**Kick-off: 1:14 working crawler excavator**

Our dealers keep losing experienced hobbyists who want a tracked excavator with real hydraulics that loads gravel, timber and scrap. We will build a radio-controlled 1:14 model of a 70-tonne mining excavator with a rotating sorting grapple. Volume is 300 a year.

**Work**
- Lift 1 kg in the grapple, hanging plumb, from the ground 700 mm from the slew centre. It must not tip in any slew direction.
- Raise the boom from lowest to highest within 4 s.
- Slew endlessly, with one turn in 9 s or less.
- Open the grapple at least 150 mm and line it up with a load lying in any direction.
- Release and pick up tools from the transmitter, oil supply included.

**Transport and travel**
- It rides on the low-loader our dealers sell: 350 mm deck width, 40 kg capacity, ribbed ramps at 20 degrees.
- It drives at 0.5 km/h or more and turns on the spot.
- Tail swing stays within 350 mm of the slew centre, because club sites are tight.

**Power and safety**
- It runs on 11.1 V lithium packs with XT60 plugs, for 0.65 h of mixed work at an average of 250 W. Owners change packs without tools.
- If the radio signal is lost, everything stops and the arm stays up.

**Environment:** outdoors on sand, gravel and damp ground, 5 to 35 °C. No standing water.

**Cost:** works cost of €3,500 at most, for a dealer price near €7,000. There is no money for large production tools.

**Means:** we mill, turn, fold sheet, weld, paint, print small plastic pieces and assemble in house. Regular suppliers cover castings, forgings, mouldings, extrusions, gears, springs, grinding, plating, rubber and circuit boards. Motors, pumps, seals and radio gear can be bought.

## Design

## What the arm and tracks must carry

My mass budget is undercarriage 11 kg, upper works 15, boom 3, stick 1.3, coupler 0.5 and grapple 2, about 33 kg in all. Three cases set the sizes:

- **Arm at full reach:** about 43 N m at the boom foot. With the stick level, its pivot sees 13 N m.
- **Boom fully raised, tool held out:** only 23 N m, but the cylinders have their shortest lever here.
- **20 degree ramp:** at a cautious 36 kg, 121 N of slope pull plus about 50 N of rolling drag.

## Main choices

| Question | Options | Decision |
|---|---|---|
| Travel power | Oil motors need four pressure lines through a rotary union. Electric gearmotors need six wires. | Electric, through a slip ring |
| Cylinder bore | With a 10 mm rod at 4 MPa, 14 mm pulls 302 N and 18 mm pulls 704 N. The stick needs 13 / 0.037 = 350 N. | 18 mm |
| Valves | Sliding spools need a crank and link each. Rotary spools sit on the servo's axis. | Rotary |
| Tail mass | The same shape weighs about 2.5 kg in aluminium, 6.5 kg in iron. | Iron |
| Oil to the jaws | A swivel allows endless rotation. Hoses allow ±180 degrees. | Hoses; any load direction is still reached |

## One bore for the whole arm

Boom (two), stick and tool cylinders share piston, gland and collar, which keeps batches large and serves the cost aim. Each pushes π/4 × 18² × 4 = 1,018 N.

| Axis | Worst lever | Available | Needed |
|---|---|---|---|
| Boom, fully raised | 23 mm | 2 × 1,018 N: 47 N m | 23 N m |
| Stick, fully out | 37 mm | 704 N: 26 N m | 13 N m |
| Tool tilt, fully curled | 11 mm | 704 N: 8 N m | about 4 N m |

The barrel's 1.5 mm wall sees 4 × 9 / 1.5 = 24 MPa. The stick rod, treated as a 10 mm bar over the full 362 mm between pins, buckles at about 7,100 N. An 8 mm cylinder pin in double shear carries 1,018 / (2 × 50) = 10 MPa; the boom's foot pin can see both boom cylinders, about 20 MPa.

Boom and stick are hollow, each a pocketed body closed by a screwed side plate.

## Six valves on one oil supply

A 0.25 cm³ gear pump gives 1.2 l/min, or 80 W at 4 MPa. The boom cylinders take 2 × 254 × 102 mm³ = 52 ml, so a full lift takes 2.6 s before hose losses. The tank holds 170 ml; all four rods running out draw 35 ml.

The valve sections stand at 18 mm pitch, which suits 12.2 mm wide servos. Each spool has two flats and turns 45 degrees either way. It is ground to its own section with 0.006 mm diametral clearance, because this gap decides how slowly the arm sinks. Centred spools block the pump, so its oil then passes the relief valve as heat. A cooler with a fan sits in the return line.

## Tracks that live in gravel

Each sprocket has 23 teeth at half the chain pitch. The odd number makes the bushes use the other gaps on the next turn. One turn moves 11.5 × 18.6 = 214 mm, so 46 rpm gives 0.59 km/h. The gearmotor's 7.8 N m gives 229 N per track, 458 N together. Turning on the spot needs about 75 N per track at a friction of 0.7.

Chain pull goes into two 6804 bearings on a fixed spindle. The sprocket's mid-plane lies 0.5 mm from the middle of one bearing, so the gearbox shaft carries no chain pull, only torque and any side load that would draw the drum off. A spring holds the idler out with 78 N and gives 3 mm. Hard reversing pushes the idler onto its stop, and the frame takes the load.

## Turning the house without tipping

The slew motor stands on the deck. Its 17-tooth pinion runs round a fixed 80-tooth gear: 38 × 17/80 = 8.1 rpm. With 6.4 N m and about 3.7 kg m² at full reach, it reaches speed in 0.5 s. Tooth force is 6.4 / 0.04 = 160 N.

The crossed-roller ring is rated at 29.5 kN static. A 45 N m overturning moment loads it with roughly 2 × 45 / 0.085 = 1.1 kN.

The tipping lines lie close together: 118 mm out at a track's centre line, 122.5 mm at the end rollers. About a track's centre line, the arm with 1 kg at 776 mm gives about 35 N m against 55 N m. Aluminium in the tail would leave only about 39 N m.

## Gripping and changing tools

A 10 mm cylinder spreads both jaw levers with 314 N, and a crossed link keeps the jaws in step. Nearly closed, the lever is 9.6 mm and the edge 78 mm from its pivot, so each jaw presses with 39 N. At a friction of 0.3 the pair holds 23 N; 1 kg needs 10 N. The rotator gives 0.25 N m. A 1 kg load 20 mm off its axis, with the axis level, needs 0.2 N m.

The coupler hooks one tool pin, and a hydraulic bolt closes a notch under the other. The load crosses the bolt, so it does not push it open. Four face-sealed ports join as the tool swings home.

## How the pieces are made

At 300 machines most pieces are cut from stock or sheet. The 98 shoes per machine make 29,400 a year, enough for wax dies.

| Family | Material | Process and what it asks |
|---|---|---|
| Track shoes, chain guides | Stainless 304 | Investment cast; holes drilled afterwards |
| Frames, deck, boom, stick, cab | Aluminium 6061-T6 | Milled; pockets open to the cutter, rounded corners |
| House walls, doors, ladders | Stainless 304 | Laser cut and folded |
| Walkways | Steel S355 | Laser cut and folded |
| Arm cylinder barrels | Brass C260 | Drawn tube, sawn, reamed, soldered |
| Glands, pistons | Brass C360 | Turned |
| Rods, rollers, keeper pins | Stainless 303 | Turned |
| Valve spools | Stainless 420 | Turned, hardened, ground |
| Slew gear, pinion | Steel C45 | Hobbed |
| Counterweight | Cast iron | Sand cast; 4 degree draft in the hollow |
| Grapple body, jaws | Steel S235 | Cut and welded in a jig |
| Jaw edges | Wear steel 450 HB | Cut; screwed on for replacement |
| Seat, consoles | Resin | Printed |

Motors, pump, servos, bearings, seals, slip ring, radio and battery are bought.

## Hoses and leads

Eight plated pipes run along the boom for tilt, lock, rotation and jaws. Hoses leave slack at the boom foot and bridge each joint. Controllers stay on the deck. Three phases for each travel motor fill the slip ring's six 10 A circuits; 60 W at 11.1 V is 5.4 A. A stalled motor can draw more, so its 20 A controller must be limited to the ring's 10 A.

With a fifth of the charge kept in reserve, the work needs 250 × 0.65 / (11.1 × 0.8) = 18.3 Ah. Twelve upright 21700 cells of 5 Ah, three in series and four abreast, give 20 Ah and make a pack of about 1 kg. It measures 118 × 67 mm and passes the roof opening of 126 × 73 mm. The cells stand 74 mm high; the end with the socket is only 56.5 mm high, which leaves the motor leads their room.

## Assembly and service

The deck is fitted out on the bench, lowered onto the pedestal and held from below by eight M5 screws. The belly plate, track frames and chains follow, then boom, stick, coupler and grapple. Roof, rails and ladders come last. The hood lifts off its magnets, and the pack lifts out of a hook-and-loop pad. A screwdriver through a side hatch tensions each track.

## Check against the brief

| Target | Verdict |
|---|---|
| 350 mm deck | Met: 310.5 mm over the ladders |
| 40 kg | Met on paper at 33 kg; adding up the pieces gives about 36 kg, to be weighed with the brakes and check valves still to come |
| 1 kg at 700 mm, plumb | Met: 776 mm |
| No tipping | Met by estimate, 55 against 35 N m; to be tested |
| Boom up in 4 s | To be tested: 2.6 s at full pump flow, but the 2 mm hoses and 1.5 mm fittings will slow it, most of all in cold oil; their pressure loss at 5 °C has to be worked out, and wider ones fitted if it is too high |
| Endless slew, 9 s a turn | Met: 7.4 s |
| Tail swing 350 mm | Met: about 316 mm |
| Grapple 150 mm, any direction | Met: about 170 mm, ±180 degrees |
| 0.5 km/h, ramp, spot turn | Met: 0.59 km/h, 458 N against 171 N on the ramp |
| Tool change by radio | To be tested; open ports drip while no tool is on, which stays open until self-closing ones are designed in |
| 0.65 h at 250 W | Met with a fifth of the charge kept in reserve: 11.1 V × 20 Ah × 0.8 / 250 W = 0.71 h, or 0.69 h at 3.6 V a cell. A 15 Ah pack would give 0.53 h |
| Pack change without tools | Met |
| Signal loss | Missed without the brakes asked for below: receivers stop the motors and centre the valves, but little more than gearbox drag holds tracks and slew. Arm sinking, and holding on the ramp with those brakes, to be tested |
| Sand and damp, 5 to 35 °C | Stainless chain, motor covers, and rod wipers on all but the jaw cylinder, whose gland still needs one; to be tested, as is whether the small cooler copes with up to 80 W on a hot day. Its heat balance at 35 °C must be calculated first, and may call for a larger cooler or a pump that slows while the spools are centred |
| €3,500 | Not costed, so not shown: all made and bought pieces must be priced before release; served by shared cylinder parts, cast shoes, standard dowels and no large tools |

Accepted weak spot: the arm has no position feedback.

Two more could hurt someone and must go:

- Tracks and slew have no brakes, only gearbox drag and, on the slew, a sprung rubbing pad. All three motors need spring-applied brakes that grip without current, which a lost signal must cut too; this costs length at each motor, with only 18 mm left between slew motor and roof, and two more slip ring circuits. Which brake is short enough, how it is switched, and how the leads then reach the travel motors have to be worked out.
- No check valve follows the pump, so a spool left open when power is cut can let the arm sink. Boom and stick cylinders need pilot-operated check valves on the side that carries the load; they may slow the boom, so its lift is timed with them. Their place in the lines and the pressure that opens them have to be worked out.

Brakes and check valves are not in the model that follows, and hold up its release.

design.py (build123d, millimetres) builds the pieces and their assembly, and ends with product, the parts list, where each made piece names the folder of its shop programs. Its other words: bodies: what moves as one, the first standing still; joins: how the copies of a body hold; joints: a tree, each at 0 in the pose drawn; stops: copies that meet at the end of a range; loops: pins that close a linkage; couples: gears, screws, belts and cables; springs: their two ends; cables: drawn only; order: each copy with the way it comes from, and how far; show: about six seconds of the product at work; yearly: how many are made in a year; spec: the ratings, loads, sizes and flows of such a product; drives: what moves each axis; tools: tool points with their payload; tolerances: datums, sizes and fits that matter, by piece. Part 1 of 6:

FILE: design.py
"""1:14 radio-controlled hydraulic crawler excavator with a rotating sorting grapple.

x points to the machine's left, y to the rear, z up; the origin lies on the floor under the slew axis.
Each group of pieces is drawn about its own pivot or centre line, and placed by that group's frame.
"""

import contextlib
import functools
import math
from collections import defaultdict

from build123d import *


X, Y, Z = Vector(1, 0, 0), Vector(0, 1, 0), Vector(0, 0, 1)
CUT, KEEP = Mode.SUBTRACT, Mode.INTERSECT
SIDES = {"left": 1, "right": -1}
PRESS, BUSH_PRESS, RACE_PRESS = 0.02, 0.03, 0.01  # interference: a dowel's hole is reamed under size, bushes are sold over size, journals are ground
ALUMINIUM, SHEET_ALUMINIUM, BRASS, TUBE_BRASS = "aluminium 6061-T6", "aluminium 5052-H32", "brass C360", "brass C260"
STAINLESS, TURNED_STAINLESS, STEEL, TURNED_STEEL = "stainless steel 304", "stainless steel 303", "mild steel S235", "free-cutting steel 11SMnPb30"
SHAFT_STEEL, STRONG_STEEL = "hardened shaft steel", "structural steel S355"
WHITE, GREY, SILVER, BLACK = "#eeefe8 paint", "#465049 paint", "#c9cfcb paint", "#161616 paint"
RED, BLUE, BARE, PLATED = "#e8401c paint", "#1f48a0 paint", "stainless steel", "nickel"

# ---------------------------------------------------------------- sketches and features


def polar(radius, angle, centre=(0, 0)):
    return centre[0] + radius * math.cos(math.radians(angle)), centre[1] + radius * math.sin(math.radians(angle))


def circle_of(diameter, count, first=0, centre=(0, 0)):
    return [polar(diameter / 2, first + 360 * k / count, centre) for k in range(count)]


def bearing_of(a, b):
    """The direction from a to b, in degrees."""
    return math.degrees(math.atan2(b[1] - a[1], b[0] - a[0]))


def rounded(corners, closed=True):
    """Lines and arcs through corners (u, v) or (u, v, radius)."""
    points, spans = [Vector(c[0], c[1]) for c in corners], []
    for k, (corner, p) in enumerate(zip(corners, points)):
        if len(corner) < 3 or not corner[2]:
            spans.append((p, None, p))
            continue
        back, on = (points[k - 1] - p).normalized(), (points[(k + 1) % len(points)] - p).normalized()
        half = math.radians(back.get_angle(on)) / 2
        reach = corner[2] / math.tan(half)
        spans.append((p + back * reach, p + (back + on).normalized() * corner[2] * (1 / math.sin(half) - 1), p + on * reach))
    edges = []
    for (start, mid, end), following in zip(spans, spans[1:] + spans[:closed]):
        edges += [Edge.make_three_point_arc(start, mid, end)] if mid else []
        edges += [Edge.make_line(end, following[0])] if (end - following[0]).length > 1e-6 else []
    return Wire(edges)


def outline(*corners):
    return Face(rounded(corners))


def symmetric(*corners):
    """An outline from its half on the side of +u."""
    return outline(*corners, *[(-c[0], *c[1:]) for c in corners[::-1] if c[0]])


def oblong(u0, u1, v0, v1, radius=0):
    return outline((u0, v0, radius), (u1, v0, radius), (u1, v1, radius), (u0, v1, radius))


def disc(centre, diameter):
    return Face(Wire.make_circle(diameter / 2, Plane((*centre, 0))))


def tangents(circles):
    """Where a band, laid anticlockwise round circles (u, v, radius), meets and leaves each; a negative radius is hollow."""
    angles = []
    for a, b in zip(circles, circles[1:] + circles[:1]):
        angles.append(bearing_of(a, b) - math.degrees(math.acos((a[2] - b[2]) / math.dist(a[:2], b[:2]))))
    return [(start, start + math.copysign((math.copysign(1, c[2]) * (end - start)) % 360, c[2])) for c, start, end in zip(circles, angles[-1:] + angles, angles)]


def band(*circles):
    """The outline of a link or lug, round its bosses."""
    arcs = [[polar(c[2], t, c) for t in (start, (start + end) / 2, end)] for c, (start, end) in zip(circles, tangents(list(circles)))]
    edges = [e for arc, following in zip(arcs, arcs[1:] + arcs[:1]) for e in (Edge.make_three_point_arc(*arc), Edge.make_line(arc[2], following[0]))]
    return Face(Wire(edges))


def slot(a, b, width):
    return band((*a, width / 2), (*b, width / 2))


def hexagon(across):
    return outline(*circle_of(across / math.cos(math.pi / 6), 6))


def pad(axis, sketch, start, end, mode=Mode.ADD):
    """Extrudes one sketch, or a list, along X (drawn in y, z), Y (x, z) or Z (x, y)."""
    plane = Plane.YZ if axis is X else Plane.XZ if axis is Y else Plane.XY
    faces = [Pos(axis * start) * (plane * face) for face in (sketch if isinstance(sketch, list) else [sketch])]
    extrude(faces, abs(end - start), dir=axis * math.copysign(1, end - start), mode=mode)


def block(x, y, z, mode=Mode.ADD, radius=0):
    """A box over the spans x, y and z, with its upright edges rounded."""
    pad(Z, oblong(*sorted(x), *sorted(y), radius), *z, mode)


def turned(*corners, mode=Mode.ADD):
    """Revolves corners (radius, z) about Z."""
    revolve(Plane.XZ * outline(*corners), Axis.Z, mode=mode)


def rod(diameter, start, end, chamfer=0.3, bore=0):
    """The corners of a chamfered rod or tube, to be turned."""
    r = diameter / 2
    return (bore / 2, start), (r - chamfer, start), (r, start + chamfer), (r, end - chamfer), (r - chamfer, end), (bore / 2, end)


def bores(mouths, way, diameter, depth, mode=CUT):
    add([Solid.make_cylinder(diameter / 2, depth, Plane(Vector(p), z_dir=way)) for p in mouths], mode=mode)


LEAD_IN, LEAD_IN_ANGLE = 0.3, 30


def lead_in(mouth, way, diameter):
    """The cone at a bore's mouth that eases an O-ring in."""
    add(Solid.make_cone(diameter / 2 + LEAD_IN, diameter / 2, LEAD_IN / math.tan(math.radians(LEAD_IN_ANGLE)), Plane(Vector(mouth), z_dir=way)), mode=CUT)


def across(pins, diameter, reach=200):
    """Holes along X through pins (y, z)."""
    pad(X, [disc(p, diameter) for p in pins], -reach, reach, CUT)


def frame(origin, z_dir, x_dir):
    return Plane(Vector(origin), x_dir=x_dir, z_dir=z_dir).location


def point(place, *p):
    return (place * Pos(*p)).position


def heading(place, way):
    return point(place, way) - place.position


def round_bar(corners, diameter, bore=0):
    """A rod or tube bent in the plane YZ through corners (y, z, radius)."""
    path = Plane.YZ * rounded(corners, closed=False)
    ring = Face(Wire.make_circle(diameter / 2), [Wire.make_circle(bore / 2)] if bore else [])
    sweep(Plane(path @ 0, z_dir=path % 0) * ring, path)


def strip(corners, thickness):
    """The section of folded sheet: its outer face runs through corners (u, v, inside radius), and the metal lies to the left."""
    near, far = [], []
    for k, c in enumerate(corners):
        before = bearing_of(corners[k - 1], c) if k else bearing_of(c, corners[1])
        turn = (bearing_of(c, corners[k + 1]) - before + 180) % 360 - 180 if 0 < k < len(corners) - 1 else 0
        radius = c[2] if turn else 0
        near.append((c[0], c[1], radius + thickness * (turn > 0)))
        far.append((*polar(thickness / math.cos(math.radians(turn / 2)), before + 90 + turn / 2, c), radius + thickness * (turn < 0)))
    return outline(*near, *far[::-1])


def gear_outline(module, teeth, backlash=0.08):
    """Involute teeth of 20 degrees, the first on +x."""
    pitch, base = module * teeth / 2, module * teeth / 2 * math.cos(math.radians(20))
    root, tip = pitch - 1.25 * module, pitch + module
    involute = lambda r: math.degrees(math.tan(a := math.acos(min(base / r, 1))) - a)
    half = lambda r: math.degrees((math.pi * module / 2 - backlash) / (2 * pitch)) + involute(pitch) - involute(r)
    low = max(root, base)
    edges = []
    for middle in (360 * k / teeth for k in range(teeth)):
        up, down = ([polar(r, middle + s * half(r)) for r in (low, (low + tip) / 2, tip)] for s in (-1, 1))
        foot, heel, onward = polar(root, middle - half(root)), polar(root, middle + half(root)), polar(root, middle + 360 / teeth - half(root))
        edges += [Edge.make_three_point_arc(*up), Edge.make_line(up[2], down[2]), Edge.make_three_point_arc(*down[::-1]), Edge.make_line(heel, onward)]
        edges += [Edge.make_line(foot, up[0]), Edge.make_line(down[0], heel)] if low > root else []
    return Face(Wire(edges))


# ---------------------------------------------------------------- screws

# Screws on tracks, drives, pins and grapple, the set screws, and the studs of the piston rods are set with medium thread locker.
# diameter: pitch, clearance hole, cap head's diameter, its counterbore, key
THREADS = {1.6: (0.35, 1.8, 3, 3.4, 1.5), 2: (0.4, 2.3, 3.8, 4.2, 1.5), 2.5: (0.45, 2.9, 4.5, 5, 2), 3: (0.5, 3.4, 5.5, 6, 2.5), 4: (0.7, 4.5, 7, 7.5, 3), 5: (0.8, 5.5, 8.5, 9.5, 4), 6: (1, 6.6, 10, 11, 5)}
HEADS = {"Cap": "ISO4762", "Pan": "ISO7045", "Countersunk": "ISO10642", "Set": "ISO4026"}


def tapped(mouths, way, diameter, depth, pilot=True):
    """Tapped holes, with the tap drill's hole running on below the thread."""
    bores(mouths, way, diameter, depth)
    if pilot:
        bores(mouths, way, diameter - THREADS[diameter][0], depth + 2 * THREADS[diameter][0])


class Screws:
    """A pattern of like screws: their heads bear at seats, and their shanks point along way through grip into the thread."""

    def __init__(self, head, diameter, length, grip, way, seats):
        self.head, self.diameter, self.length, self.grip, self.way, self.seats = head, diameter, length, grip, way, [Vector(s) for s in seats]
        self.name = f"{head} screw M{diameter:g}x{length:g}"

    def at(self, place):
        return Screws(self.head, self.diameter, self.length, self.grip, heading(place, self.way), [point(place, s) for s in self.seats])

    def mirrored(self):
        flip = lambda v: Vector(-v.X, v.Y, v.Z)
        return Screws(self.head, self.diameter, self.length, self.grip, flip(self.way), map(flip, self.seats))

    def on(self, side):
        return self if side > 0 else self.mirrored()

    def clear(self, counterbore=0):
        """Cuts the clearance holes, countersinks and counterbores."""
        _, hole, _, recess, _ = THREADS[self.diameter]
        bores(self.seats, self.way, hole, self.grip)
        if self.head == "Countersunk":
            r = 1.12 * self.diameter + 0.01
            add([Solid.make_cone(r, hole / 2, r - hole / 2, Plane(s, z_dir=self.way)) for s in self.seats], mode=CUT)
        if counterbore:
            bores(self.seats, -self.way, recess, counterbore)

    def tap(self, through=0):
        """Cuts the threads, 1.5 pitches past the tips or through a wall of that thickness."""
        depth = through or self.length - self.grip + 1.5 * THREADS[self.diameter][0] + 0.1
        tapped([s + self.way * self.grip for s in self.seats], self.way, self.diameter, depth, not through)

    def threads(self, depth):
        """The threads of a bought unit that takes these screws."""
        return [thread(s + self.way * self.grip, self.way, self.diameter, depth) for s in self.seats]


def thread(start, way, diameter, length, male=False, pitch=None):
    return {"male": male, "d": diameter, "pitch": pitch or THREADS[diameter][0], "from": tuple(Vector(start)), "to": tuple(Vector(start) + way * length)}


@functools.cache
def make_screw(head, diameter, length):
    r, (_, _, cap, _, key) = diameter / 2, THREADS[diameter]
    shank = (0, -length), (0.76 * r, -length), (r, 0.24 * r - length)
    with BuildPart() as screw:
        if head == "Cap":
            turned(*shank, (r, 0), (cap / 2, 0), (cap / 2, 0.9 * diameter), (0.46 * cap, diameter), (0, diameter))
            pad(Z, hexagon(key), 0.45 * diameter, diameter, CUT)
        elif head == "Pan":
            turned(*shank, (r, 0), (diameter, 0), (diameter, 0.35 * diameter), (0.6 * diameter, 0.8 * diameter), (0, 0.8 * diameter))
            for u, v in ((r, 0.2 * r), (0.2 * r, r)):
                block((-u, u), (-v, v), (0.35 * diameter, diameter), CUT)
        elif head == "Countersunk":
            turned(*shank, (r, -0.62 * diameter), (1.12 * diameter, 0), (0, 0))
            pad(Z, hexagon(0.6 * diameter), -0.44 * diameter, 0, CUT)
        else:
            turned(*shank, (r, 0), (0, 0))
            pad(Z, hexagon(r), -0.5 * diameter, 0, CUT)
    return screw.part


# ---------------------------------------------------------------- the lists that describe the product

PIECES, PLACES, BODIES = {}, defaultdict(list), defaultdict(list)
JOINS, JOINTS, STOPS, LOOPS, COUPLES, DRIVES, SPRINGS, CABLES, ORDER = ([] for _ in range(9))
BENCH = [ORDER]


def listed(entry):
    def register(make):
        key = make.__name__.removeprefix("make_")
        PIECES[key.replace("_", " ").capitalize()] = entry if "bought" in entry else {"folder": key, **entry}
        return functools.cache(make)

    return register


def made(material, finish, **more):
    return listed({"material": material, "finish": finish, **more})


def bought(name, finish=None, material=None, grams=None, **more):
    return listed({"bought": name, **{k: v for k, v in dict(finish=finish, material=material, grams=grams).items() if v}, **more})


def place(piece, at, body):
    """Lists one copy, and gives its name."""
    PLACES[piece].append(at)
    BODIES[body].append(f"{piece}-{len(PLACES[piece])}")
    return BODIES[body][-1]


def step(copies, way=None, travel=20, **more):
    BENCH[-1].append({"put": list(copies), **({"from": tuple(way), "travel": travel} if way else {}), **more})


def put(piece, at, body, way=None, travel=20, join=None, to=(), **more):
    """Lists a copy, or one for each place, with the step that fits it and the join that holds it."""
    copies = [place(piece, a, body) for a in (at if isinstance(at, list) else [at])]
    step(copies, way, travel, **more)
    JOINS.extend([copy, other, join] for copy in copies for other in ([to] if isinstance(to, str) else to))
    return copies if isinstance(at, list) else copies[0]


def put_unit(at, way, travel, *parts):
    """The parts (piece, body) of a bought unit go in together."""
    step(copies := [place(piece, at, body) for piece, body in parts], way, travel)
    return copies


def drive_in(screws, body, at=Location(), beyond=None):
    s = screws.at(at)
    PIECES[s.name] = {"bought": f"{HEADS[s.head]} M{s.diameter:g}x{s.length:g}", "finish": BARE}
    way = {"path": [tuple(-s.way * (s.length + 4)), beyond]} if beyond else {"way": -s.way, "travel": s.length + 1}
    return put(s.name, [Plane(seat, z_dir=-s.way).location for seat in s.seats], body, **way)


@contextlib.contextmanager
def aside(name, way, travel, **more):
    """What is built on the bench first, and then fitted as one."""
    BENCH.append([])
    yield
    steps = BENCH.pop()
    BENCH[-1].append({"group": name, "steps": steps})
    step(["@" + name], way, travel, **more)


def joint(name, on, at, axis, span=None, kind="hinge", **more):
    """A joint, and the body of the same name that it moves."""
    JOINTS.append({"name": name, "type": kind, "on": on, "moves": name, "at": tuple(Vector(at)), "axis": tuple(axis), **({"range": span} if span else {}), **more})


def cable(diameter, finish, *points):
    """A hose or lead through points (body, place) or (body, place, direction)."""
    CABLES.append({"d": diameter, "finish": finish, "through": [[p[0], *(tuple(Vector(v)) for v in p[1:])] for p in points]})


def sleeve(bore, outside, length):
    with BuildPart() as part:
        turned((bore / 2, 0), (outside / 2, 0), (outside / 2, length), (bore / 2, length))
    return part.part


def dowel(diameter, length):
    with BuildPart() as part:
        turned(*rod(diameter, 0, length, 0.1 * diameter))
    return part.part


def o_ring(bore, cord):
    with BuildPart() as part:
        Torus((bore + cord) / 2, cord / 2)
    return part.part


GROMMET, GROMMET_PANEL = (10, 7), 1.5  # hole and bore
EDGE_TRIM = "continuous grommet strip for 1 to 1.5 mm sheet"


def grommet(length, hole, bore, lip, panel):
    """The panel's face lies on z = 0; with a length it is a strip that lines a slot along x."""
    shape = lambda width: slot((-length / 2, 0), (length / 2, 0), width) if length else disc((0, 0), width)
    with BuildPart() as part:
        pad(Z, shape(hole + 2 * lip), -panel - lip, lip)
        pad(Z, shape(hole + 4 * lip) - shape(hole), -panel, 0, CUT)
        pad(Z, shape(bore), -panel - lip, lip, CUT)
    return part.part


@bought("rubber grommet for a 10 mm hole, 10 x 7, 1.5 mm panel", "black rubber", "rubber", flexible=True)
def make_grommet():
    return grommet(0, *GROMMET, 2, GROMMET_PANEL)


def fit_grommet(piece, at, body, panel):
    put(piece, at, body, heading(at, Z), 6, "snap", panel)


def mirrored(piece):
    with BuildPart() as part:
        add(mirror(piece, Plane.YZ, mode=Mode.PRIVATE))
    return part.part


# ================================================================ UNDERCARRIAGE
# A track's pieces are drawn about its centre line, x outward.

GAUGE, SHOE_WIDTH, CHAIN_PITCH, SHOES = 236, 60, 18.6, 49
PIN_HEIGHT, RAIL, PLATE_TOP, SHOE_PLATE, SHOE_GAP = 7.5, 3.3, -3.5, 1.6, 0.35
BUSH_END, FORK_END, TRACK_BUSH, TRACK_PIN, PIN_PLAY = (3, 5.4), (5.6, 8), 5.2, 2.5, 0.05
GROUSERS, SHOE_HOLE = (4.9, 16.9), (0, 10.9)
SPROCKET, SPROCKET_TEETH, SPROCKET_WIDTH = (172, 46), 23, 4  # every other gap takes a bush
SPROCKET_RADIUS = CHAIN_PITCH / 2 / math.sin(2 * math.pi / SPROCKET_TEETH)
IDLER_HEIGHT, IDLER_TREAD, IDLER_RADIUS = 44, 63.6, 36.4
ROLLER_TREAD, ROLLER_FLANGE, ROLLER_WIDTH, JOURNAL = 21, 25, 24, 4
ROLLER_HEIGHT = PIN_HEIGHT + RAIL + ROLLER_TREAD / 2
ROLLERS = [35 * (k - 3.5) for k in range(8)]
GUIDED = [ROLLERS[k] for k in (1, 3, 6)]
CARRIERS, CARRIER_HEIGHT, CARRIER_TREAD, CARRIER_SEAT, CHAIN_ARCH = (-57, 65), 85, 17, 62, 200
FRAME_HALF, FRAME_FOOT, FRAME_EAVE, FRAME_RIDGE = 19, 27, 58.5, 74
FRAME_NOSE, FRAME_COLLAR, FRAME_END, EAR, EAR_RADIUS = -187, -114, 140, 8, 27
LADDERS, LADDER_WIDTH, LADDER_FACE, LADDER_SHEET = (-91, 60), 30, 310.5 / 2 - GAUGE / 2, 1
LADDER_FOOT, LADDER_TOP, RUNG_PITCH, BRACKET_DEPTH = 35, 105, 21, 13
LEG_SCREWS = Screws("Cap", 4, 40, 32, -X, [(13, y + dy, 45) for y in LADDERS for dy in (-8, 8)])  # behind the ladders
BRACKET_SCREWS = Screws("Cap", 2, 10, 6, -X, [(FRAME_HALF + 6, 0, z) for z in (41, 47)])
LADDER_SCREWS = [Screws("Pan", 2, 5, LADDER_SHEET, -Y * s, [(28, s * LADDER_WIDTH / 2, z) for z in (39, 49)]) for s in (1, -1)]
BLOCK_SCREWS = Screws("Cap", 1.6, 8, 5, Z, [(16, dy, FRAME_FOOT - 5) for dy in (-5.2, 5.2)])
GUIDE_SCREWS = Screws("Cap", 1.6, 5, 2, Z, [(16.6, dy, FRAME_FOOT - 2) for dy in (-12.5, 12.5)])
POST_SCREWS = Screws("Countersunk", 3, 10, 4, -Z, [(x, 0, CARRIER_SEAT + 4) for x in (-6, 6)])
SKID_SCREWS = Screws("Cap", 2, 6, 2, Z, [(15.5, y, FRAME_FOOT - 2) for y in (-176, -148)])
HATCH = (-128, 42)
HATCH_SCREWS = Screws("Pan", 1.6, 4, 0.8, -X, [(FRAME_HALF + 0.8, HATCH[0] + dy, HATCH[1] + dz) for dy in (-7.5, 7.5) for dz in (-3.8, 3.8)])
TURN_ROUND = Rot(0, 0, 180)


def chain_pins(idler):
    """Pin centres (y, z), one pitch apart round idler, rollers, sprocket and carriers, and the gap left at the end."""
    top = CARRIER_HEIGHT + CARRIER_TREAD / 2 + RAIL + 0.6 - CHAIN_ARCH
    wheels = [(idler, IDLER_HEIGHT, IDLER_RADIUS), (ROLLERS[0] - 20, PIN_HEIGHT + 100, 100), (ROLLERS[-1] + 12, PIN_HEIGHT + 100, 100),
              (*SPROCKET, SPROCKET_RADIUS), (CARRIERS[1] - 12, top, CHAIN_ARCH), (CARRIERS[0] + 12, top, CHAIN_ARCH)]
    path = [polar(w[2], start + (end - start) * k / 200, w) for w, (start, end) in zip(wheels, tangents(wheels)) for k in range(201)]
    path = path[105:] + path
    pins, k = [path[0]], 0
    while len(pins) <= SHOES:
        while math.dist(pins[-1], path[k + 1]) < CHAIN_PITCH:
            k += 1
        a, b = complex(*path[k]) - complex(*pins[-1]), complex(*path[k + 1]) - complex(*path[k])
        along = (a / b).real
        pin = complex(*path[k]) + b * (math.sqrt(along**2 + (CHAIN_PITCH**2 - abs(a) ** 2) / abs(b) ** 2) - along)
        pins.append((pin.real, pin.imag))
    return pins[:-1], pins[-1][1] - pins[0][1]


IDLER = -174  # the tensioner moves it to where the chain closes
for _ in range(6):
    CHAIN, slack = chain_pins(IDLER)
    IDLER += slack / 2
SPROCKET_PHASE = bearing_of(SPROCKET, max(CHAIN))
IDLER_GIVE, YOKE_BACK, STAR_WHEEL, STAR_WIDTH, STAR_NOTCHES = 3, IDLER + 41, 12, 3, 8
BULKHEAD = (YOKE_BACK + IDLER_GIVE, YOKE_BACK + IDLER_GIVE + 2.5)  # the spring holds the adjuster's wheel against it
RECOIL_SPRING = dict(wire=1.6, outer=11, active_coils=5, free_length=23, fitted_length=18)  # 78 N as fitted, 125 N at the stop
SPRING_SPAN = (BULKHEAD[1] + STAR_WIDTH, BULKHEAD[1] + STAR_WIDTH + RECOIL_SPRING["fitted_length"])


@made(STAINLESS, "#b3ab98 steel")
def make_track_shoe():
    """Double-grouser shoe, cast in one with its links and bush."""
    sole, far = PLATE_TOP - SHOE_PLATE, CHAIN_PITCH
    with BuildPart() as shoe:
        block((-SHOE_WIDTH / 2, SHOE_WIDTH / 2), (SHOE_GAP, far - SHOE_GAP), (sole, PLATE_TOP))
        pad(X, [outline((y - 1.3, sole), (y - 0.8, -PIN_HEIGHT), (y + 0.8, -PIN_HEIGHT), (y + 1.3, sole)) for y in GROUSERS], -SHOE_WIDTH / 2, SHOE_WIDTH / 2)
        pad(Z, [disc((x, SHOE_HOLE[1] + dy), 2) for x in (-5.5, 5.5) for dy in (-2.6, 2.6)], sole - 0.6, sole)
        pad(Z, [disc(SHOE_HOLE, 4.5), oblong(-BUSH_END[0], BUSH_END[0], 0, 2.8)], sole, PLATE_TOP, CUT)
        for s in (1, -1):
            block((s * BUSH_END[1], s * (FORK_END[1] + 0.3)), (0, 3.6), (-PIN_HEIGHT, PLATE_TOP), CUT)
        inner = outline((-RAIL, -RAIL, RAIL), (SHOE_GAP, -RAIL), (SHOE_GAP, PLATE_TOP), (11.5, PLATE_TOP), (11.5, RAIL), (-RAIL, RAIL, RAIL))
        outer = outline((7, PLATE_TOP), (far - SHOE_GAP, PLATE_TOP), (far - SHOE_GAP, -RAIL), (far + RAIL, -RAIL, RAIL), (far + RAIL, RAIL, RAIL), (7, RAIL))
        for s in (1, -1):
            pad(X, inner, s * BUSH_END[0], s * BUSH_END[1])
            pad(X, outer, s * FORK_END[0], s * FORK_END[1])
            block((s * BUSH_END[1], s * FORK_END[0]), (7, 11.5), (PLATE_TOP, RAIL))
        pad(X, disc((0, 0), TRACK_BUSH), -BUSH_END[0], BUSH_END[0])
        across([(0, 0)], TRACK_PIN + PIN_PLAY)
        across([(far, 0)], TRACK_PIN - PRESS)
    return shoe.part


@bought("ISO2338 2.5x16", BARE)
def make_track_pin():
    return dowel(TRACK_PIN, 2 * FORK_END[1])


def flanged_roller(tread, flange):
    half, lip = ROLLER_WIDTH / 2, FORK_END[1] + 0.6
    side = [(flange / 2 - 0.5, half), (flange / 2, half - 0.5), (flange / 2, lip), (tread / 2, lip)]
    return [(r, -z) for r, z in side] + side[::-1]


@made(TURNED_STAINLESS, "#b3ab98 steel")
def make_track_roller():
    r, half, end = JOURNAL / 2 - 0.025, ROLLER_WIDTH / 2, FRAME_HALF - 2.5
    with BuildPart() as roller:
        turned((0, -end), (r - 0.3, -end), (r, 0.3 - end), (r, -half), *flanged_roller(ROLLER_TREAD, ROLLER_FLANGE), (r, half), (r, end - 0.3), (r - 0.3, end), (0, end))
    return roller.part


@made(BRASS, GREY)
def make_roller_block():
    inner = ROLLER_WIDTH / 2 + 0.3
    with BuildPart() as part:
        pad(X, symmetric((8, FRAME_FOOT), (8, FRAME_FOOT - 5), (3.5, FRAME_FOOT - 5), (3.5, ROLLER_HEIGHT - 3.5, 3.4)), inner, FRAME_HALF)
        across([(0, ROLLER_HEIGHT)], JOURNAL)
        BLOCK_SCREWS.clear()
    return part.part


@made(STAINLESS, "#b3ab98 steel")
def make_chain_guide():
    """Keeps the chain under the rollers."""
    inner, wall = ROLLER_WIDTH / 2 + 0.7, 1.5
    with BuildPart() as guide:
        pad(X, symmetric((16, FRAME_FOOT), (16, 13), (18, 11.5), (18, 10), (9, 9.1)), inner, inner + wall)
        for s in (1, -1):
            block((inner, FRAME_HALF), (s * 9.5, s * 16), (FRAME_FOOT - 2, FRAME_FOOT))
            pad(Y, outline((inner, 11), (inner + wall + 1, 11), (FRAME_HALF, 17), (FRAME_HALF, FRAME_FOOT), (inner, FRAME_FOOT)), s * 14.5, s * 16)
        pad(X, symmetric((9.5, FRAME_FOOT), (9.5, 12.5, 9.4)), inner, FRAME_HALF, CUT)
        GUIDE_SCREWS.clear()
    return guide.part


@made(TURNED_STAINLESS, "#b3ab98 steel")
def make_carrier_roller():
    with BuildPart() as roller:
        turned((JOURNAL / 2 + 0.025, -ROLLER_WIDTH / 2), *flanged_roller(CARRIER_TREAD, CARRIER_TREAD + 4), (JOURNAL / 2 + 0.025, ROLLER_WIDTH / 2))
    return roller.part


@made(ALUMINIUM, GREY)
def make_carrier_post():
    inner = ROLLER_WIDTH / 2 + 0.3
    with BuildPart() as post:
        pad(X, symmetric((7, CARRIER_SEAT), (7, CARRIER_HEIGHT + 4.5, 4)), -16, 16)
        block((-inner, inner), (-8, 8), (CARRIER_SEAT + 4, 95), CUT)
        across([(0, CARRIER_HEIGHT)], JOURNAL - PRESS)
        POST_SCREWS.clear()
    return post.part


@bought("ISO2338 4x32", BARE)
def make_carrier_axle():
    return dowel(JOURNAL, 32)


@made(TURNED_STAINLESS, "#b3ab98 steel")
def make_idler():
    rim = IDLER_TREAD / 2
    side = [(4, 8.5), (8, 8.5), (8, 8), (rim - 0.4, 8), (rim, 7.6), (rim, 2.6), (rim + 1.2, 2.6), (rim + 1.7, 2.1)]
    with BuildPart() as idler:
        turned(*[(r, -z) for r, z in side], *side[::-1])
    return idler.part


@bought("sintered bronze bush 6 x 8 x 16, bore sized after pressing", "bronze", "sintered bronze")
def make_idler_bush():
    return sleeve(6.05, 8 + BUSH_PRESS, 16)


YOKE_HALF, YOKE_HEIGHT, IDLER_AXLE, ADJUSTER_THREAD, ADJUSTER_STUD = 13, 12, 6, 4, 11.5
YOKE_THREAD = thread((0, YOKE_BACK - IDLER, 0), -Y, ADJUSTER_THREAD, 6.5)


@bought(f"ISO2338 {IDLER_AXLE}x{2 * YOKE_HALF}", BARE)
def make_idler_axle():
    return dowel(IDLER_AXLE, 2 * YOKE_HALF)


@made(ALUMINIUM, "aluminium", threads=[YOKE_THREAD])
def make_idler_yoke():
    """Slides in the frame's nose; drawn about the axle."""
    back = YOKE_BACK - IDLER
    with BuildPart() as yoke:
        block((-YOKE_HALF, YOKE_HALF), (-7, back), (-YOKE_HEIGHT / 2, YOKE_HEIGHT / 2), radius=3.5)
        block((-8.7, 8.7), (-12, IDLER_TREAD / 2 + 2.7), (-8, 8), CUT, 2.5)
        across([(0, 0)], IDLER_AXLE - PRESS)
        tapped([(0, back, 0)], -Y, ADJUSTER_THREAD, 7, False)
    return yoke.part


@made(TURNED_STEEL, "blackened steel", threads=[thread((0, 0, 1.5), Z, ADJUSTER_THREAD, ADJUSTER_STUD - 1.5, True)])
def make_track_adjuster():
    """A screwdriver through the hatch turns its wheel and screws the yoke forward; its spigot guides the spring."""
    r, spigot = ADJUSTER_THREAD / 2, RECOIL_SPRING["outer"] / 2 - RECOIL_SPRING["wire"] - 0.2
    with BuildPart() as adjuster:
        turned((0, -14), (spigot - 0.5, -14), (spigot, -13.5), (spigot, -STAR_WIDTH), (STAR_WHEEL / 2, -STAR_WIDTH), (STAR_WHEEL / 2, 0), (r - 0.5, 0), (r - 0.5, 1.5), (r, 1.5),
               (r, ADJUSTER_STUD - 0.5), (r - 0.5, ADJUSTER_STUD), (0, ADJUSTER_STUD))
        pad(Z, [disc(p, 2.4) for p in circle_of(STAR_WHEEL, STAR_NOTCHES)], -STAR_WIDTH, 0, CUT)
    return adjuster.part


@made("spring steel", "blackened steel")
def make_recoil_spring():
    return sleeve(RECOIL_SPRING["outer"] - 2 * RECOIL_SPRING["wire"], RECOIL_SPRING["outer"], RECOIL_SPRING["fitted_length"])


# The final drive is drawn along z, outward from the track's centre line
GEARBOX, GEARBOX_BOSS, DRIVE_SHAFT, SPINDLE_FACE, SPINDLE_FLANGE = 36, 22, 8, EAR - FRAME_HALF, 6
DRUM, DRUM_END, DRUM_WALL, RING_SEAT, DRIVE_JOURNAL, DRIVE_BEARINGS = 46, 26, (13, 22.5), 42, 20, (-4, 5)
RACE_PLAY, DRUM_PLAY = 0.02, 0.2  # the standing inner rings slide on the spindle, and the drum's washer seats on the shaft
GEARBOX_SCREWS = Screws("Cap", 3, 8, 2.8, -Z, [(*p, SPINDLE_FACE + 2.8) for p in circle_of(28, 4, 45)])
SPINDLE_SCREWS = Screws("Cap", 3, 10, 2.8, -Z, [(*p, SPINDLE_FACE + 2.8) for p in circle_of(44, 4)])
SPROCKET_SCREWS = Screws("Cap", 2, 6, 2.5, -Z, [(*p, SPROCKET_WIDTH / 2 + 2.5) for p in circle_of(51, 12)])
COVER_SCREWS = Screws("Cap", 1.6, 4, 1, -Z, [(*p, DRUM_END + 1) for p in circle_of(40, 16)])
DRUM_SCREW, SHAFT_THREAD = Screws("Countersunk", 3, 10, 3, -Z, [(0, 0, DRUM_WALL[1] + 3)]), 9
CAN_SCREWS = Screws("Cap", 2, 6, 2, Z, [(*p, -FRAME_HALF - 2) for p in circle_of(46, 4, 45)])
CAN, CAN_END, CAN_WALL = 41, SPINDLE_FACE - 81, GROMMET_PANEL
FINAL_DRIVE = frame((0, *SPROCKET), X, Y)
TRAVEL_MOTOR = "brushless gear motor 11.1 V 60 W, four-stage planetary gearbox 36 mm, 46 rpm, 7.8 N m"


def gearmotor(face):
    """Gearbox and brushless motor, behind the face."""
    with BuildPart() as unit:
        turned((0, face - 76), (13, face - 76), (14, face - 75), (14, face - 46), (GEARBOX / 2 - 0.05, face - 46), (GEARBOX / 2 - 0.05, face), (GEARBOX_BOSS / 2 - 0.03, face),
               (GEARBOX_BOSS / 2 - 0.03, face + 2), (DRIVE_SHAFT / 2 + 0.03, face + 2), (DRIVE_SHAFT / 2 + 0.03, face - 10), (0, face - 10))
        bores([(s.X, s.Y, face) for s in GEARBOX_SCREWS.seats], -Z, 3, 7)
    return unit.part


@bought(TRAVEL_MOTOR, "steel", "steel", 320, threads=GEARBOX_SCREWS.threads(7))
def make_travel_gearmotor():
    return gearmotor(SPINDLE_FACE)


@bought(TRAVEL_MOTOR, "steel", "steel", 17, threads=DRUM_SCREW.threads(SHAFT_THREAD))
def make_travel_shaft():
    """With its 3 x 3 parallel key."""
    with BuildPart() as shaft:
        turned(*rod(DRIVE_SHAFT - 0.02, SPINDLE_FACE - 10, DRUM_WALL[1]))
        block((3, 5.2), (-1.49, 1.49), (DRUM_WALL[0] + 0.3, DRUM_WALL[1] - 0.6))
        DRUM_SCREW.tap(through=SHAFT_THREAD)
    return shaft.part


@made(ALUMINIUM, GREY)
def make_travel_motor_cover():
    """Keeps stones and dirt off the gearmotor."""
    r, seat = CAN / 2, -FRAME_HALF
    with BuildPart() as can:
        turned((GROMMET[0] / 2, CAN_END), (r - 1, CAN_END), (r, CAN_END + 1), (r, seat - 2), (26, seat - 2), (26, seat), (r - 2, seat), (r - 2, CAN_END + CAN_WALL), (GROMMET[0] / 2, CAN_END + CAN_WALL))
        CAN_SCREWS.clear()
    return can.part


@made(TURNED_STEEL, "blackened steel")
def make_drive_spindle():
    face, back, end, r = SPINDLE_FACE, SPINDLE_FACE + SPINDLE_FLANGE, DRIVE_BEARINGS[1] + 7, (DRIVE_JOURNAL - RACE_PLAY) / 2
    with BuildPart() as spindle:
        turned((GEARBOX_BOSS / 2, face), (25.7, face), (26, face + 0.3), (26, back - 0.3), (25.7, back), (10.9, back), (10.9, DRIVE_BEARINGS[0]), (r, DRIVE_BEARINGS[0]),
               (r, end - 0.5), (r - 0.5, end), (6, end), (6, face + 2.5), (GEARBOX_BOSS / 2, face + 2.5))
        GEARBOX_SCREWS.clear(3.2)
        SPINDLE_SCREWS.clear(3.2)
    return spindle.part


@bought("BEARING 6804")
def make_drive_bearing_inner():
    return sleeve(DRIVE_JOURNAL, 23.8, 7)


@bought("BEARING 6804")
def make_drive_bearing_outer():
    return sleeve(23.9, 32, 7)


@made(TURNED_STEEL, "steel")
def make_bearing_spacer():
    """Lies in the drum, between the outer rings."""
    return sleeve(29, 31.9, DRIVE_BEARINGS[1] - DRIVE_BEARINGS[0] - 7)


@made(TURNED_STEEL, GREY)
def make_drive_drum():
    start, flange, seat, recess = DRIVE_BEARINGS[0], SPROCKET_WIDTH / 2, DRIVE_BEARINGS[1] + 7, DRUM_WALL[1] - DRUM_PLAY
    with BuildPart() as drum:
        turned((16.4, start), (RING_SEAT / 2 - 0.43, start), (RING_SEAT / 2 - 0.03, start + 0.4), (RING_SEAT / 2 - 0.03, flange), (28, flange), (28, flange + 2.5), (DRUM / 2, flange + 2.5),
               (DRUM / 2, DRUM_END - 0.5), (DRUM / 2 - 0.5, DRUM_END), (8, DRUM_END), (8, recess), (DRIVE_SHAFT / 2, recess), (DRIVE_SHAFT / 2, DRUM_WALL[0]),
               (14.5, DRUM_WALL[0]), (14.5, seat), (15.99, seat), (15.99, start + 0.4))
        block((0, 5.4), (-1.5, 1.5), DRUM_WALL, CUT)
        SPROCKET_SCREWS.clear()
        COVER_SCREWS.tap()
    return drum.part


@made(TURNED_STEEL, "blackened steel")
def make_drum_washer():
    with BuildPart() as washer:
        turned(*rod(14, DRUM_WALL[1], DRUM_WALL[1] + 3))
        DRUM_SCREW.clear()
    return washer.part


@made(ALUMINIUM, GREY)
def make_drive_cover():
    with BuildPart() as cover:
        pad(Z, disc((0, 0), DRUM - 1), DRUM_END, DRUM_END + 2.8)
        pad(Z, [slot(p, q, 3.6) for p, q in zip(circle_of(40, 16), circle_of(50, 16))], DRUM_END + 1, DRUM_END + 3, CUT)
        COVER_SCREWS.clear()
    return cover.part


@made(STAINLESS, "#b3ab98 steel")
def make_sprocket():
    step_angle, seat = 360 / SPROCKET_TEETH, TRACK_BUSH / 2 + 0.15
    teeth = [c for k in range(SPROCKET_TEETH) for c in ((*polar(SPROCKET_RADIUS, k * step_angle), -seat), (*polar(SPROCKET_RADIUS + 0.7, (k + 0.5) * step_angle), 1))]
    with BuildPart() as sprocket:
        pad(Z, band(*teeth), -SPROCKET_WIDTH / 2, SPROCKET_WIDTH / 2)
        bores([(0, 0, -5)], Z, RING_SEAT, 10)
        SPROCKET_SCREWS.tap(through=SPROCKET_WIDTH)
    return sprocket.part


@made(ALUMINIUM, GREY)
def make_left_track_frame():
    half, foot = FRAME_HALF, FRAME_FOOT
    roof = lambda out: outline((-half, foot), (half + out, foot), (half + out, FRAME_EAVE + out), (-8, FRAME_RIDGE + out), (-half, FRAME_RIDGE + out))
    with BuildPart() as part:
        pad(Y, roof(0), FRAME_NOSE, FRAME_END)
        pad(X, [outline((FRAME_NOSE, 62), (-160, 63), (-128, FRAME_RIDGE), (-128, 80), (FRAME_NOSE, 80)), outline((100, FRAME_RIDGE), (FRAME_END, 67), (FRAME_END, 80), (100, 80))], -half, half, CUT)
        block((half, half + 1.5), (FRAME_NOSE + 3, FRAME_END), (foot, foot + 3))
        for y in (FRAME_COLLAR, FRAME_END - 2):
            block((half, half + 1.5), (y, y + 2), (foot, FRAME_EAVE))
        pad(X, band((*SPROCKET, EAR_RADIUS), (FRAME_END, SPROCKET[1] + 1, 18)), -half, EAR - half)
        pad(X, oblong(-182, -140, 35, 40, 2), -half - 2, -half)
        # idler's slot, yoke's ways, the room for adjuster and spring, and the screwdriver's way in
        block((-10, 10), (FRAME_NOSE - 5, IDLER + 39), (foot, 80), CUT, 3.5)
        block((-YOKE_HALF - 0.1, YOKE_HALF + 0.1), (FRAME_NOSE - 5, BULKHEAD[0]), (foot, IDLER_HEIGHT + YOKE_HEIGHT / 2 + 0.1), CUT, 3.5)
        block((-9.7, 9.7), (BULKHEAD[1], SPRING_SPAN[1]), (foot, IDLER_HEIGHT + STAR_WHEEL / 2 + 0.5), CUT, 3.5)
        block((-3.3, 3.3), (YOKE_BACK, SPRING_SPAN[0]), (foot, IDLER_HEIGHT + ADJUSTER_THREAD / 2 + 0.5), CUT)
        pad(X, slot(*[(BULKHEAD[1] + STAR_WIDTH / 2 + 0.2, HATCH[1] + dz) for dz in (-3, 3.5)], 3.4), 5, half, CUT)
        # channel for the rollers, pockets, and the sprocket's notch
        block((-12.8, 12.8), (-141, FRAME_END - 1.5), (foot, ROLLER_HEIGHT + ROLLER_FLANGE / 2 + 1), CUT, 3.5)
        for span in ((-74, 44), (76, 126)):
            block((-12.8, 12.8), span, (foot, 54), CUT, 5.5)
        block((-6, 30), (FRAME_END - 4.5, FRAME_END + 10), (foot, 80), CUT, 3.5)
        for y in CARRIERS:
            block((-half, half), (y - 7.1, y + 7.1), (CARRIER_SEAT, 80), CUT)
            block((-half, half), (y - 12, y + 12), (FRAME_RIDGE - 5, 80), CUT)
            POST_SCREWS.at(Pos(0, y)).tap()
        across([SPROCKET], GEARBOX)
        SPINDLE_SCREWS.at(FINAL_DRIVE).tap(through=EAR)
        CAN_SCREWS.at(FINAL_DRIVE).tap()
        LEG_SCREWS.clear(6)
        for y in LADDERS:
            BRACKET_SCREWS.at(Pos(0, y)).tap()
        for s in (1, -1):
            Screws("Cap", 1.6, 8, 5, Z, [p for y in ROLLERS for p in BLOCK_SCREWS.at(Pos(0, y)).seats]).on(s).tap()
            Screws("Cap", 1.6, 5, 2, Z, [p for y in GUIDED for p in GUIDE_SCREWS.at(Pos(0, y)).seats]).on(s).tap()
            SKID_SCREWS.on(s).tap()
        HATCH_SCREWS.tap()
    return part.part


@made(ALUMINIUM, GREY)
def make_right_track_frame():
    return mirrored(make_left_track_frame())


SKID = sum(s.Y for s in SKID_SCREWS.seats) / 2


@made(ALUMINIUM, GREY)
def make_idler_skid():
    """Guard plate beside the idler, with the rail that keeps the yoke up; drawn about its middle."""
    with BuildPart() as skid:
        pad(X, symmetric((22, FRAME_FOOT), (22, 15, 8), (10, 9, 20)), 10.5, 13)
        block((10.5, FRAME_HALF), (-22, 22), (FRAME_FOOT - 2, FRAME_FOOT))
        block((10.5, 13), (-22, 22), (FRAME_FOOT, IDLER_HEIGHT - YOKE_HEIGHT / 2 - 0.1))
        SKID_SCREWS.at(Pos(0, -SKID)).clear()
    return skid.part


@made(STAINLESS, PLATED)
def make_tensioner_hatch():
    with BuildPart() as hatch:
        pad(X, oblong(HATCH[0] - 9.5, HATCH[0] + 9.5, HATCH[1] - 6, HATCH[1] + 6, 1.5), FRAME_HALF, FRAME_HALF + 0.8)
        HATCH_SCREWS.clear()
    return hatch.part


@made(ALUMINIUM, GREY)
def make_ladder_bracket():
    half = LADDER_WIDTH / 2 - LADDER_SHEET
    with BuildPart() as bracket:
        block((FRAME_HALF, FRAME_HALF + BRACKET_DEPTH), (-half, half), (LADDER_FOOT + 1, 52))
        block((FRAME_HALF + 6, 40), (-half + 7, half - 7), (30, 60), CUT, 2.5)
        BRACKET_SCREWS.clear()
        for screws in LADDER_SCREWS:
            screws.tap(through=8)
    return bracket.part


@made(STAINLESS, SILVER)
def make_ladder():
    half, back = LADDER_WIDTH / 2, FRAME_HALF + 1
    with BuildPart() as ladder:
        pad(Z, strip([(back, -half), (LADDER_FACE, -half, 1), (LADDER_FACE, half, 1), (back, half)], LADDER_SHEET), LADDER_FOOT, LADDER_TOP)
        pad(Y, outline((back, 53), (SHOE_WIDTH / 2 + 0.5, 90), (SHOE_WIDTH / 2 + 1.5, LADDER_TOP), (back, LADDER_TOP)), -half, half, CUT)
        pad(X, [oblong(-half + 3, half - 3, z, z + 14.5, 1.5) for z in (LADDER_FOOT + 5.5 + k * RUNG_PITCH for k in range(3))] + [oblong(-half + 3, half - 3, LADDER_TOP - 2.5, 110, 1)], 30, 40, CUT)
        for screws in LADDER_SCREWS:
            screws.clear()
    return ladder.part


# Centre frame, with a plate above and below
LEG_END, LEG_KNEE, CORE_TOP, CORE_BOTTOM, CORE_CEILING, CORE_PLATE = GAUGE / 2 - FRAME_HALF, 74, 83, 47, 73, 3
CORE_ROOF = [(LEG_END, 71), (LEG_KNEE, CORE_TOP, 6), (-LEG_KNEE, CORE_TOP, 6), (-LEG_END, 71)]
CORE_FLOOR = [(-LEG_END, 31), (-LEG_KNEE, CORE_BOTTOM, 6), (LEG_KNEE, CORE_BOTTOM, 6), (LEG_END, 31)]
PEDESTAL_TOP, SLEW_BEARING, DECK_BOTTOM, DECK_TOP = 96, (55, 120, 15), 119, 129
BEARING_TOP = PEDESTAL_TOP + SLEW_BEARING[2]
PEDESTAL_SCREWS = Screws("Cap", 5, 30, PEDESTAL_TOP - CORE_CEILING, Z, [(*p, CORE_CEILING) for p in circle_of(65, 8)])
BELLY_SCREWS = Screws("Countersunk", 3, 10, CORE_PLATE, Z, [(x, y, CORE_BOTTOM - CORE_PLATE) for x in (-55, 55) for y in (-55, 50)])
MOTOR_LEADS = [(x, 62) for x in (-16, 16)]


def core_plan(out, end):
    return symmetric((40, -70 - out, 20), (end, -113 - out), (end, -66 + out), (68 + out, -40, 12), (68 + out, 16, 12), (end, 42 - out), (end, 92 + out), (40, 66 + out, 20))


@made(ALUMINIUM, GREY)
def make_centre_frame():
    with BuildPart() as core:
        pad(Z, core_plan(0, LEG_END), 25, CORE_TOP)
        pad(Y, outline(*CORE_ROOF, *[c[:2] for c in CORE_FLOOR]), -120, 120, KEEP)
        block((-46, 46), (-58, 56), (40, CORE_CEILING), CUT, 12)
        bores([(0, 0, 60)], Z, 20, 30)
        bores([(x, 50, z) for x, z in MOTOR_LEADS], Y, 7, 30)
        PEDESTAL_SCREWS.clear()
        BELLY_SCREWS.tap()
        for s in (1, -1):
            LEG_SCREWS.at(Pos(GAUGE / 2, 0)).on(s).tap()
    return core.part


def core_plate(line):
    """Plate that follows the core; its bent ends stop short of the track frames."""
    ends = [(*polar(math.dist(a[:2], b[:2]) - 2, bearing_of(b, a), b),) for a, b in ((line[0], line[1]), (line[3], line[2]))]
    section = Plane.XZ * rounded([ends[1], line[2], line[1], ends[0]], closed=False)
    plan = Solid.extrude(core_plan(2.5, LEG_END), Z * 90)
    middle = Vector(0, 0, (CORE_TOP + CORE_BOTTOM) / 2)
    for face in [f for edge in section.edges() for f in (Face.extrude(Pos(0, -120) * edge, Y * 240) & plan).faces()]:
        thicken(face, math.copysign(CORE_PLATE, face.normal_at().Z * (face.center() - middle).Z))


@made(SHEET_ALUMINIUM, GREY)
def make_centre_top_plate():
    with BuildPart() as plate:
        core_plate(CORE_ROOF)
        bores([(0, 0, 60)], Z, 20, 30)
        PEDESTAL_SCREWS.clear()
    return plate.part


@made(SHEET_ALUMINIUM, GREY)
def make_belly_plate():
    with BuildPart() as plate:
        core_plate(CORE_FLOOR)
        BELLY_SCREWS.clear()
    return plate.part


@made(ALUMINIUM, GREY)
def make_pedestal():
    foot, pilot, skirt = CORE_TOP + CORE_PLATE, SLEW_BEARING[0] / 2 - 0.03, SLEW_BEARING[1] / 2 + 0.5
    with BuildPart() as pedestal:
        pad(Z, disc((0, 0), 2 * skirt + 4), foot, 102.5)
        pad(Z, disc((0, 0), 2 * skirt), PEDESTAL_TOP - 1, 103, CUT)
        turned((0, foot), (39, foot), (39, PEDESTAL_TOP), (pilot, PEDESTAL_TOP), (pilot, PEDESTAL_TOP + 2.5), (pilot - 0.5, PEDESTAL_TOP + 3), (0, PEDESTAL_TOP + 3))
        bores([(0, 0, foot)], Z, 12, 20)
        PEDESTAL_SCREWS.clear()
    return pedestal.part

def fit_track(side, s):
    """One track frame with all that runs on it."""
    track, out = Pos(s * GAUGE / 2, 0, 0), X * s
    axle = lambda y, z, x=0: track * frame((x, y, z), X, Y)
    drive = track * frame((0, *SPROCKET), out, Y)
    spun, wheel, yoke = drive * Rot(0, 0, s * SPROCKET_PHASE), f"{side} track", f"{side} yoke"
    with aside(f"{side} track frame", out, 30):
        beam = put(f"{side.capitalize()} track frame", track, "chassis")
        with aside(f"{side} idler", -Z, 60):
            fork = put("Idler yoke", track * Pos(0, IDLER, IDLER_HEIGHT), yoke)
            with aside(f"{side} idler wheel", Z, 45):
                idler = put("Idler", axle(IDLER, IDLER_HEIGHT), f"{side} idler")
                put("Idler bush", axle(IDLER, IDLER_HEIGHT, -8), f"{side} idler", X, 20, "press", idler)
            put("Idler axle", axle(IDLER, IDLER_HEIGHT, -YOKE_HALF), yoke, X, 30, "press", fork)
            adjuster = put("Track adjuster", track * frame((0, BULKHEAD[1], IDLER_HEIGHT), -Y, X), yoke, Y, 12)
            spring = put("Recoil spring", track * frame((0, SPRING_SPAN[1], IDLER_HEIGHT), -Y, X), "chassis", Y, 14)
        joint(yoke, "chassis", point(track, 0, IDLER, IDLER_HEIGHT), Y, [0, IDLER_GIVE], "slide")
        joint(f"{side} idler", yoke, point(track, 0, IDLER, IDLER_HEIGHT), X)
        STOPS.extend([{"joint": yoke, "at": 0, "between": [adjuster, beam]}, {"joint": yoke, "at": IDLER_GIVE, "between": [fork, beam]}])
        SPRINGS.append({"copy": spring, "from": ["chassis", tuple(point(track, 0, SPRING_SPAN[1], IDLER_HEIGHT))], "to": [yoke, tuple(point(track, 0, SPRING_SPAN[0], IDLER_HEIGHT))]})
        for k, y in enumerate(ROLLERS, 1):
            put("Track roller", axle(y, ROLLER_HEIGHT), f"{side} roller {k}", -Z, 20)
            joint(f"{side} roller {k}", "chassis", point(track, 0, y, ROLLER_HEIGHT), X)
        for way, turn in ((X, Location()), (-X, TURN_ROUND)):
            for piece, rows, screws, comes in (("Roller block", ROLLERS, BLOCK_SCREWS, way), ("Chain guide", GUIDED, GUIDE_SCREWS, -Z), ("Idler skid", [SKID], SKID_SCREWS.at(Pos(0, -SKID)), -Z)):
                put(piece, [track * Pos(0, y) * turn for y in rows], "chassis", comes, 22)
                for y in rows:
                    drive_in(screws, "chassis", track * Pos(0, y) * turn)
        for k, y in enumerate(CARRIERS, 1):
            post = put("Carrier post", track * Pos(0, y), "chassis", Z, 20)
            drive_in(POST_SCREWS, "chassis", track * Pos(0, y))
            put("Carrier roller", axle(y, CARRIER_HEIGHT), f"{side} carrier {k}", Z, 20)
            put("Carrier axle", axle(y, CARRIER_HEIGHT, -16), "chassis", out, 35, "press", post)
            joint(f"{side} carrier {k}", "chassis", point(track, 0, y, CARRIER_HEIGHT), X)
        with aside(f"{side} gearmotor", out, 80):
            put("Drive spindle", drive, "chassis")
            motor = [place("Travel gearmotor", drive, "chassis"), place("Travel shaft", spun, wheel)]
            step(motor, -out, 40)
            drive_in(GEARBOX_SCREWS, "chassis", drive)
        drive_in(SPINDLE_SCREWS, "chassis", drive)
        with aside(f"{side} motor cover", -out, 75):
            fit_grommet("Grommet", drive * Pos(0, 0, CAN_END + CAN_WALL), "chassis", put("Travel motor cover", drive, "chassis"))
        drive_in(CAN_SCREWS, "chassis", drive)
        with aside(f"{side} sprocket", out, 35):
            drum = put("Drive drum", spun, wheel)
            for z in DRIVE_BEARINGS[::-1]:
                _, outer = put_unit(drive * Pos(0, 0, z), -out, 20, ("Drive bearing inner", "chassis"), ("Drive bearing outer", wheel))
                JOINS.append([outer, drum, "press"])
                if z == DRIVE_BEARINGS[1]:
                    put("Bearing spacer", drive * Pos(0, 0, DRIVE_BEARINGS[0] + 7), wheel, -out, 12)
            put("Sprocket", spun, wheel, -out, 10)
            drive_in(SPROCKET_SCREWS, wheel, spun)
        put("Drum washer", spun, wheel, out, 8)
        drive_in(DRUM_SCREW, wheel, spun)
        put("Drive cover", spun, wheel, out, 8)
        drive_in(COVER_SCREWS, wheel, spun)
        joint(wheel, "chassis", drive.position, X)
        DRIVES.append({"joint": wheel, "by": motor, "rated": 7.8, "peak": 7.8, "speed": 276})
        put("Tensioner hatch", track * (Location() if s > 0 else Pos(0, 2 * HATCH[0]) * TURN_ROUND), "chassis", out, 5)
        drive_in(HATCH_SCREWS.on(s), "chassis", track)
    drive_in(LEG_SCREWS.on(s), "chassis", track)


def fit_chain(side, s):
    """The shoes go on backward round the frame; the last swings shut on the idler."""
    links = [Pos(s * GAUGE / 2, *a) * Rot(bearing_of(a, b), 0, 0) for a, b in zip(CHAIN, CHAIN[1:] + CHAIN[:1])]
    bodies = [f"{side} shoe {k + 1}" for k in range(SHOES)]
    shoes = [place("Track shoe", at, body) for at, body in zip(links, bodies)]
    for shoe, at in zip(shoes[:0:-1], links[:0:-1]):
        step([shoe], heading(at, -Z), 11)
    step(shoes[:1], heading(links[-1], Y), 25, turn={"at": tuple(links[0].position), "axis": (1, 0, 0), "angle": -28})
    pins = [place("Track pin", at * frame((-FORK_END[1], CHAIN_PITCH, 0), X, Y), body) for at, body in zip(links, bodies)]
    step(pins, X * s, 18)
    JOINS.extend([pin, shoe, "press"] for pin, shoe in zip(pins, shoes))
    joint(bodies[0], "chassis", (s * GAUGE / 2, IDLER, IDLER_HEIGHT), X, [-30, 30], limp=True)  # the chain runs all round and hangs on no pin
    for before, body, at in zip(bodies, bodies[1:], links[1:]):
        bend = (math.degrees(math.atan2(*tuple(heading(links[bodies.index(before)].inverse() * at, Y))[:0:-1])))
        joint(body, before, at.position, X, [round(-3 - bend), round(35 - bend)], limp=True)
    LOOPS.append({"between": [bodies[-1], bodies[0]], "at": tuple(links[0].position), "axis": (1, 0, 0)})


def fit_ladders(s):
    for y in LADDERS:
        at = Pos(s * GAUGE / 2, y, 0) * (Location() if s > 0 else TURN_ROUND)
        put("Ladder bracket", at, "chassis", X * s, 20)
        drive_in(BRACKET_SCREWS, "chassis", at)
        put("Ladder", at, "chassis", X * s, 20)
        for screws in LADDER_SCREWS:
            drive_in(screws, "chassis", at)


def fit_centre():
    put("Centre frame", Location(), "chassis")
    put("Centre top plate", Location(), "chassis", Z, 20)
    put("Pedestal", Location(), "chassis", Z, 20)


def fit_tracks():
    for side, s in SIDES.items():
        fit_track(side, s)
        fit_chain(side, s)


# ================================================================ SLEW DRIVE AND DECK

HOUSE_SIDE, DECK_FRONT, CAB_FRONT, HOUSE_FRONT, TANK_BACK, DECK_REAR, CAB_INNER = 123, -66, -104, 16, 46, 247, 50
SLEW_MODULE, SLEW_TEETH, PINION_TEETH, GEAR_FACE = 1, 80, 17, (BEARING_TOP + 0.5, BEARING_TOP + 7)
SLEW_DRIVE = Pos(0, SLEW_MODULE * (SLEW_TEETH + PINION_TEETH) / 2, DECK_TOP) * Rot(180, 0, 0)
SLEW_RING, SLEW_RING_FOOT, DAMPER = 139, 103, (0, -22)
RING_SCREWS = Screws("Cap", 2.5, 20, DECK_BOTTOM - SLEW_RING_FOOT, Z, [(*p, SLEW_RING_FOOT) for p in circle_of(132, 24)])
RACE_SCREWS = Screws("Cap", 5, 16, SLEW_BEARING[2] - 5.4, Z, [(*p, PEDESTAL_TOP + 5.4) for p in circle_of(105, 8, 22.5)])
GEAR_SCREWS = Screws("Countersunk", 5, 12, GEAR_FACE[1] - BEARING_TOP, -Z, [(*p, GEAR_FACE[1]) for p in circle_of(65, 4)])
MOTOR_PLATE = 3
SLEW_MOTOR_SCREWS = Screws("Countersunk", 3, 8, MOTOR_PLATE, -Z, [(*p, MOTOR_PLATE) for p in circle_of(28, 4, 45)])
MOTOR_PLATE_SCREWS = Screws("Cap", 3, 8, MOTOR_PLATE, Z, [(*polar(22, angle), 0) for angle in (170, 240, 300)])
PINION_SCREW = Screws("Set", 3, 4, 0, -X, [(7, 0, 7)])
SLIP_RING_SCREWS = Screws("Cap", 2, 6, 2, -Z, [(*p, DECK_TOP + 2) for p in circle_of(27.5, 3, 90)])
BOOM_FOOT, BOOM_ROD_PIN, BOOM_CYLINDER_X, CHEEK, CHEEK_BASE = (-52, 189), (-77, 130), 35, (16.5, 22.5), 6
CHEEK_SCREWS = Screws("Cap", 4, 14, CHEEK_BASE, -Z, [(33, y, DECK_TOP + CHEEK_BASE) for y in (-42, -18, 4)])
PIN, KEEPER, KEEPER_OFFSET, KEEPER_PITCH = 8, 1, 4.9, 6.5
SLEW_RACE = "crossed roller slewing ring 55 x 120 x 15 with two bolt circles, static 29.5 kN"
SLEW_MOTOR = "brushless gear motor 11.1 V 20 W, four-stage planetary gearbox 36 mm, 38 rpm, 1.5 N m"
SLIP_RING = "capsule slip ring 22 mm, 6 circuits of 10 A"


def keeper_place(pin, face, out, angle, diameter=PIN):
    """A keeper lies in a pin's groove, on the face at that x, toward angle in the plane YZ."""
    at = polar(KEEPER_OFFSET - (PIN - diameter) / 2, angle, pin)
    return frame((face, *at), X * out, Vector(0, *polar(1, angle + 90)))


KEEPER_SCREWS = Screws("Cap", 1.6, 4, KEEPER, -Z, [(s * (KEEPER_PITCH / 2 + 0.75), 0, KEEPER) for s in (1, -1)])
ROD_PIN_ANGLE = 65


@bought(SLEW_RACE, "ground steel", "bearing steel", 631)
def make_slew_bearing_outer():
    with BuildPart() as ring:
        turned(*rod(SLEW_BEARING[1], PEDESTAL_TOP, BEARING_TOP, 0.6, 85.1))
        RACE_SCREWS.clear(6)
    return ring.part


@bought(SLEW_RACE, "ground steel", "bearing steel", 369, threads=PEDESTAL_SCREWS.threads(SLEW_BEARING[2]))
def make_slew_bearing_inner():
    with BuildPart() as ring:
        turned(*rod(85, PEDESTAL_TOP, BEARING_TOP, 0.3, SLEW_BEARING[0]))
        PEDESTAL_SCREWS.tap(through=SLEW_BEARING[2])
    return ring.part


@made(ALUMINIUM, GREY)
def make_slew_ring():
    with BuildPart() as ring:
        pad(Z, disc((0, 0), SLEW_RING), SLEW_RING_FOOT, DECK_BOTTOM)
        pad(Z, disc((0, 0), SLEW_BEARING[1]), SLEW_RING_FOOT, BEARING_TOP, CUT)
        pad(Z, [disc((0, 0), 92), disc(tuple(SLEW_DRIVE.position)[:2], 22)], SLEW_RING_FOOT, DECK_BOTTOM, CUT)
        RING_SCREWS.clear()
        RACE_SCREWS.tap(through=DECK_BOTTOM - BEARING_TOP)
    return ring.part
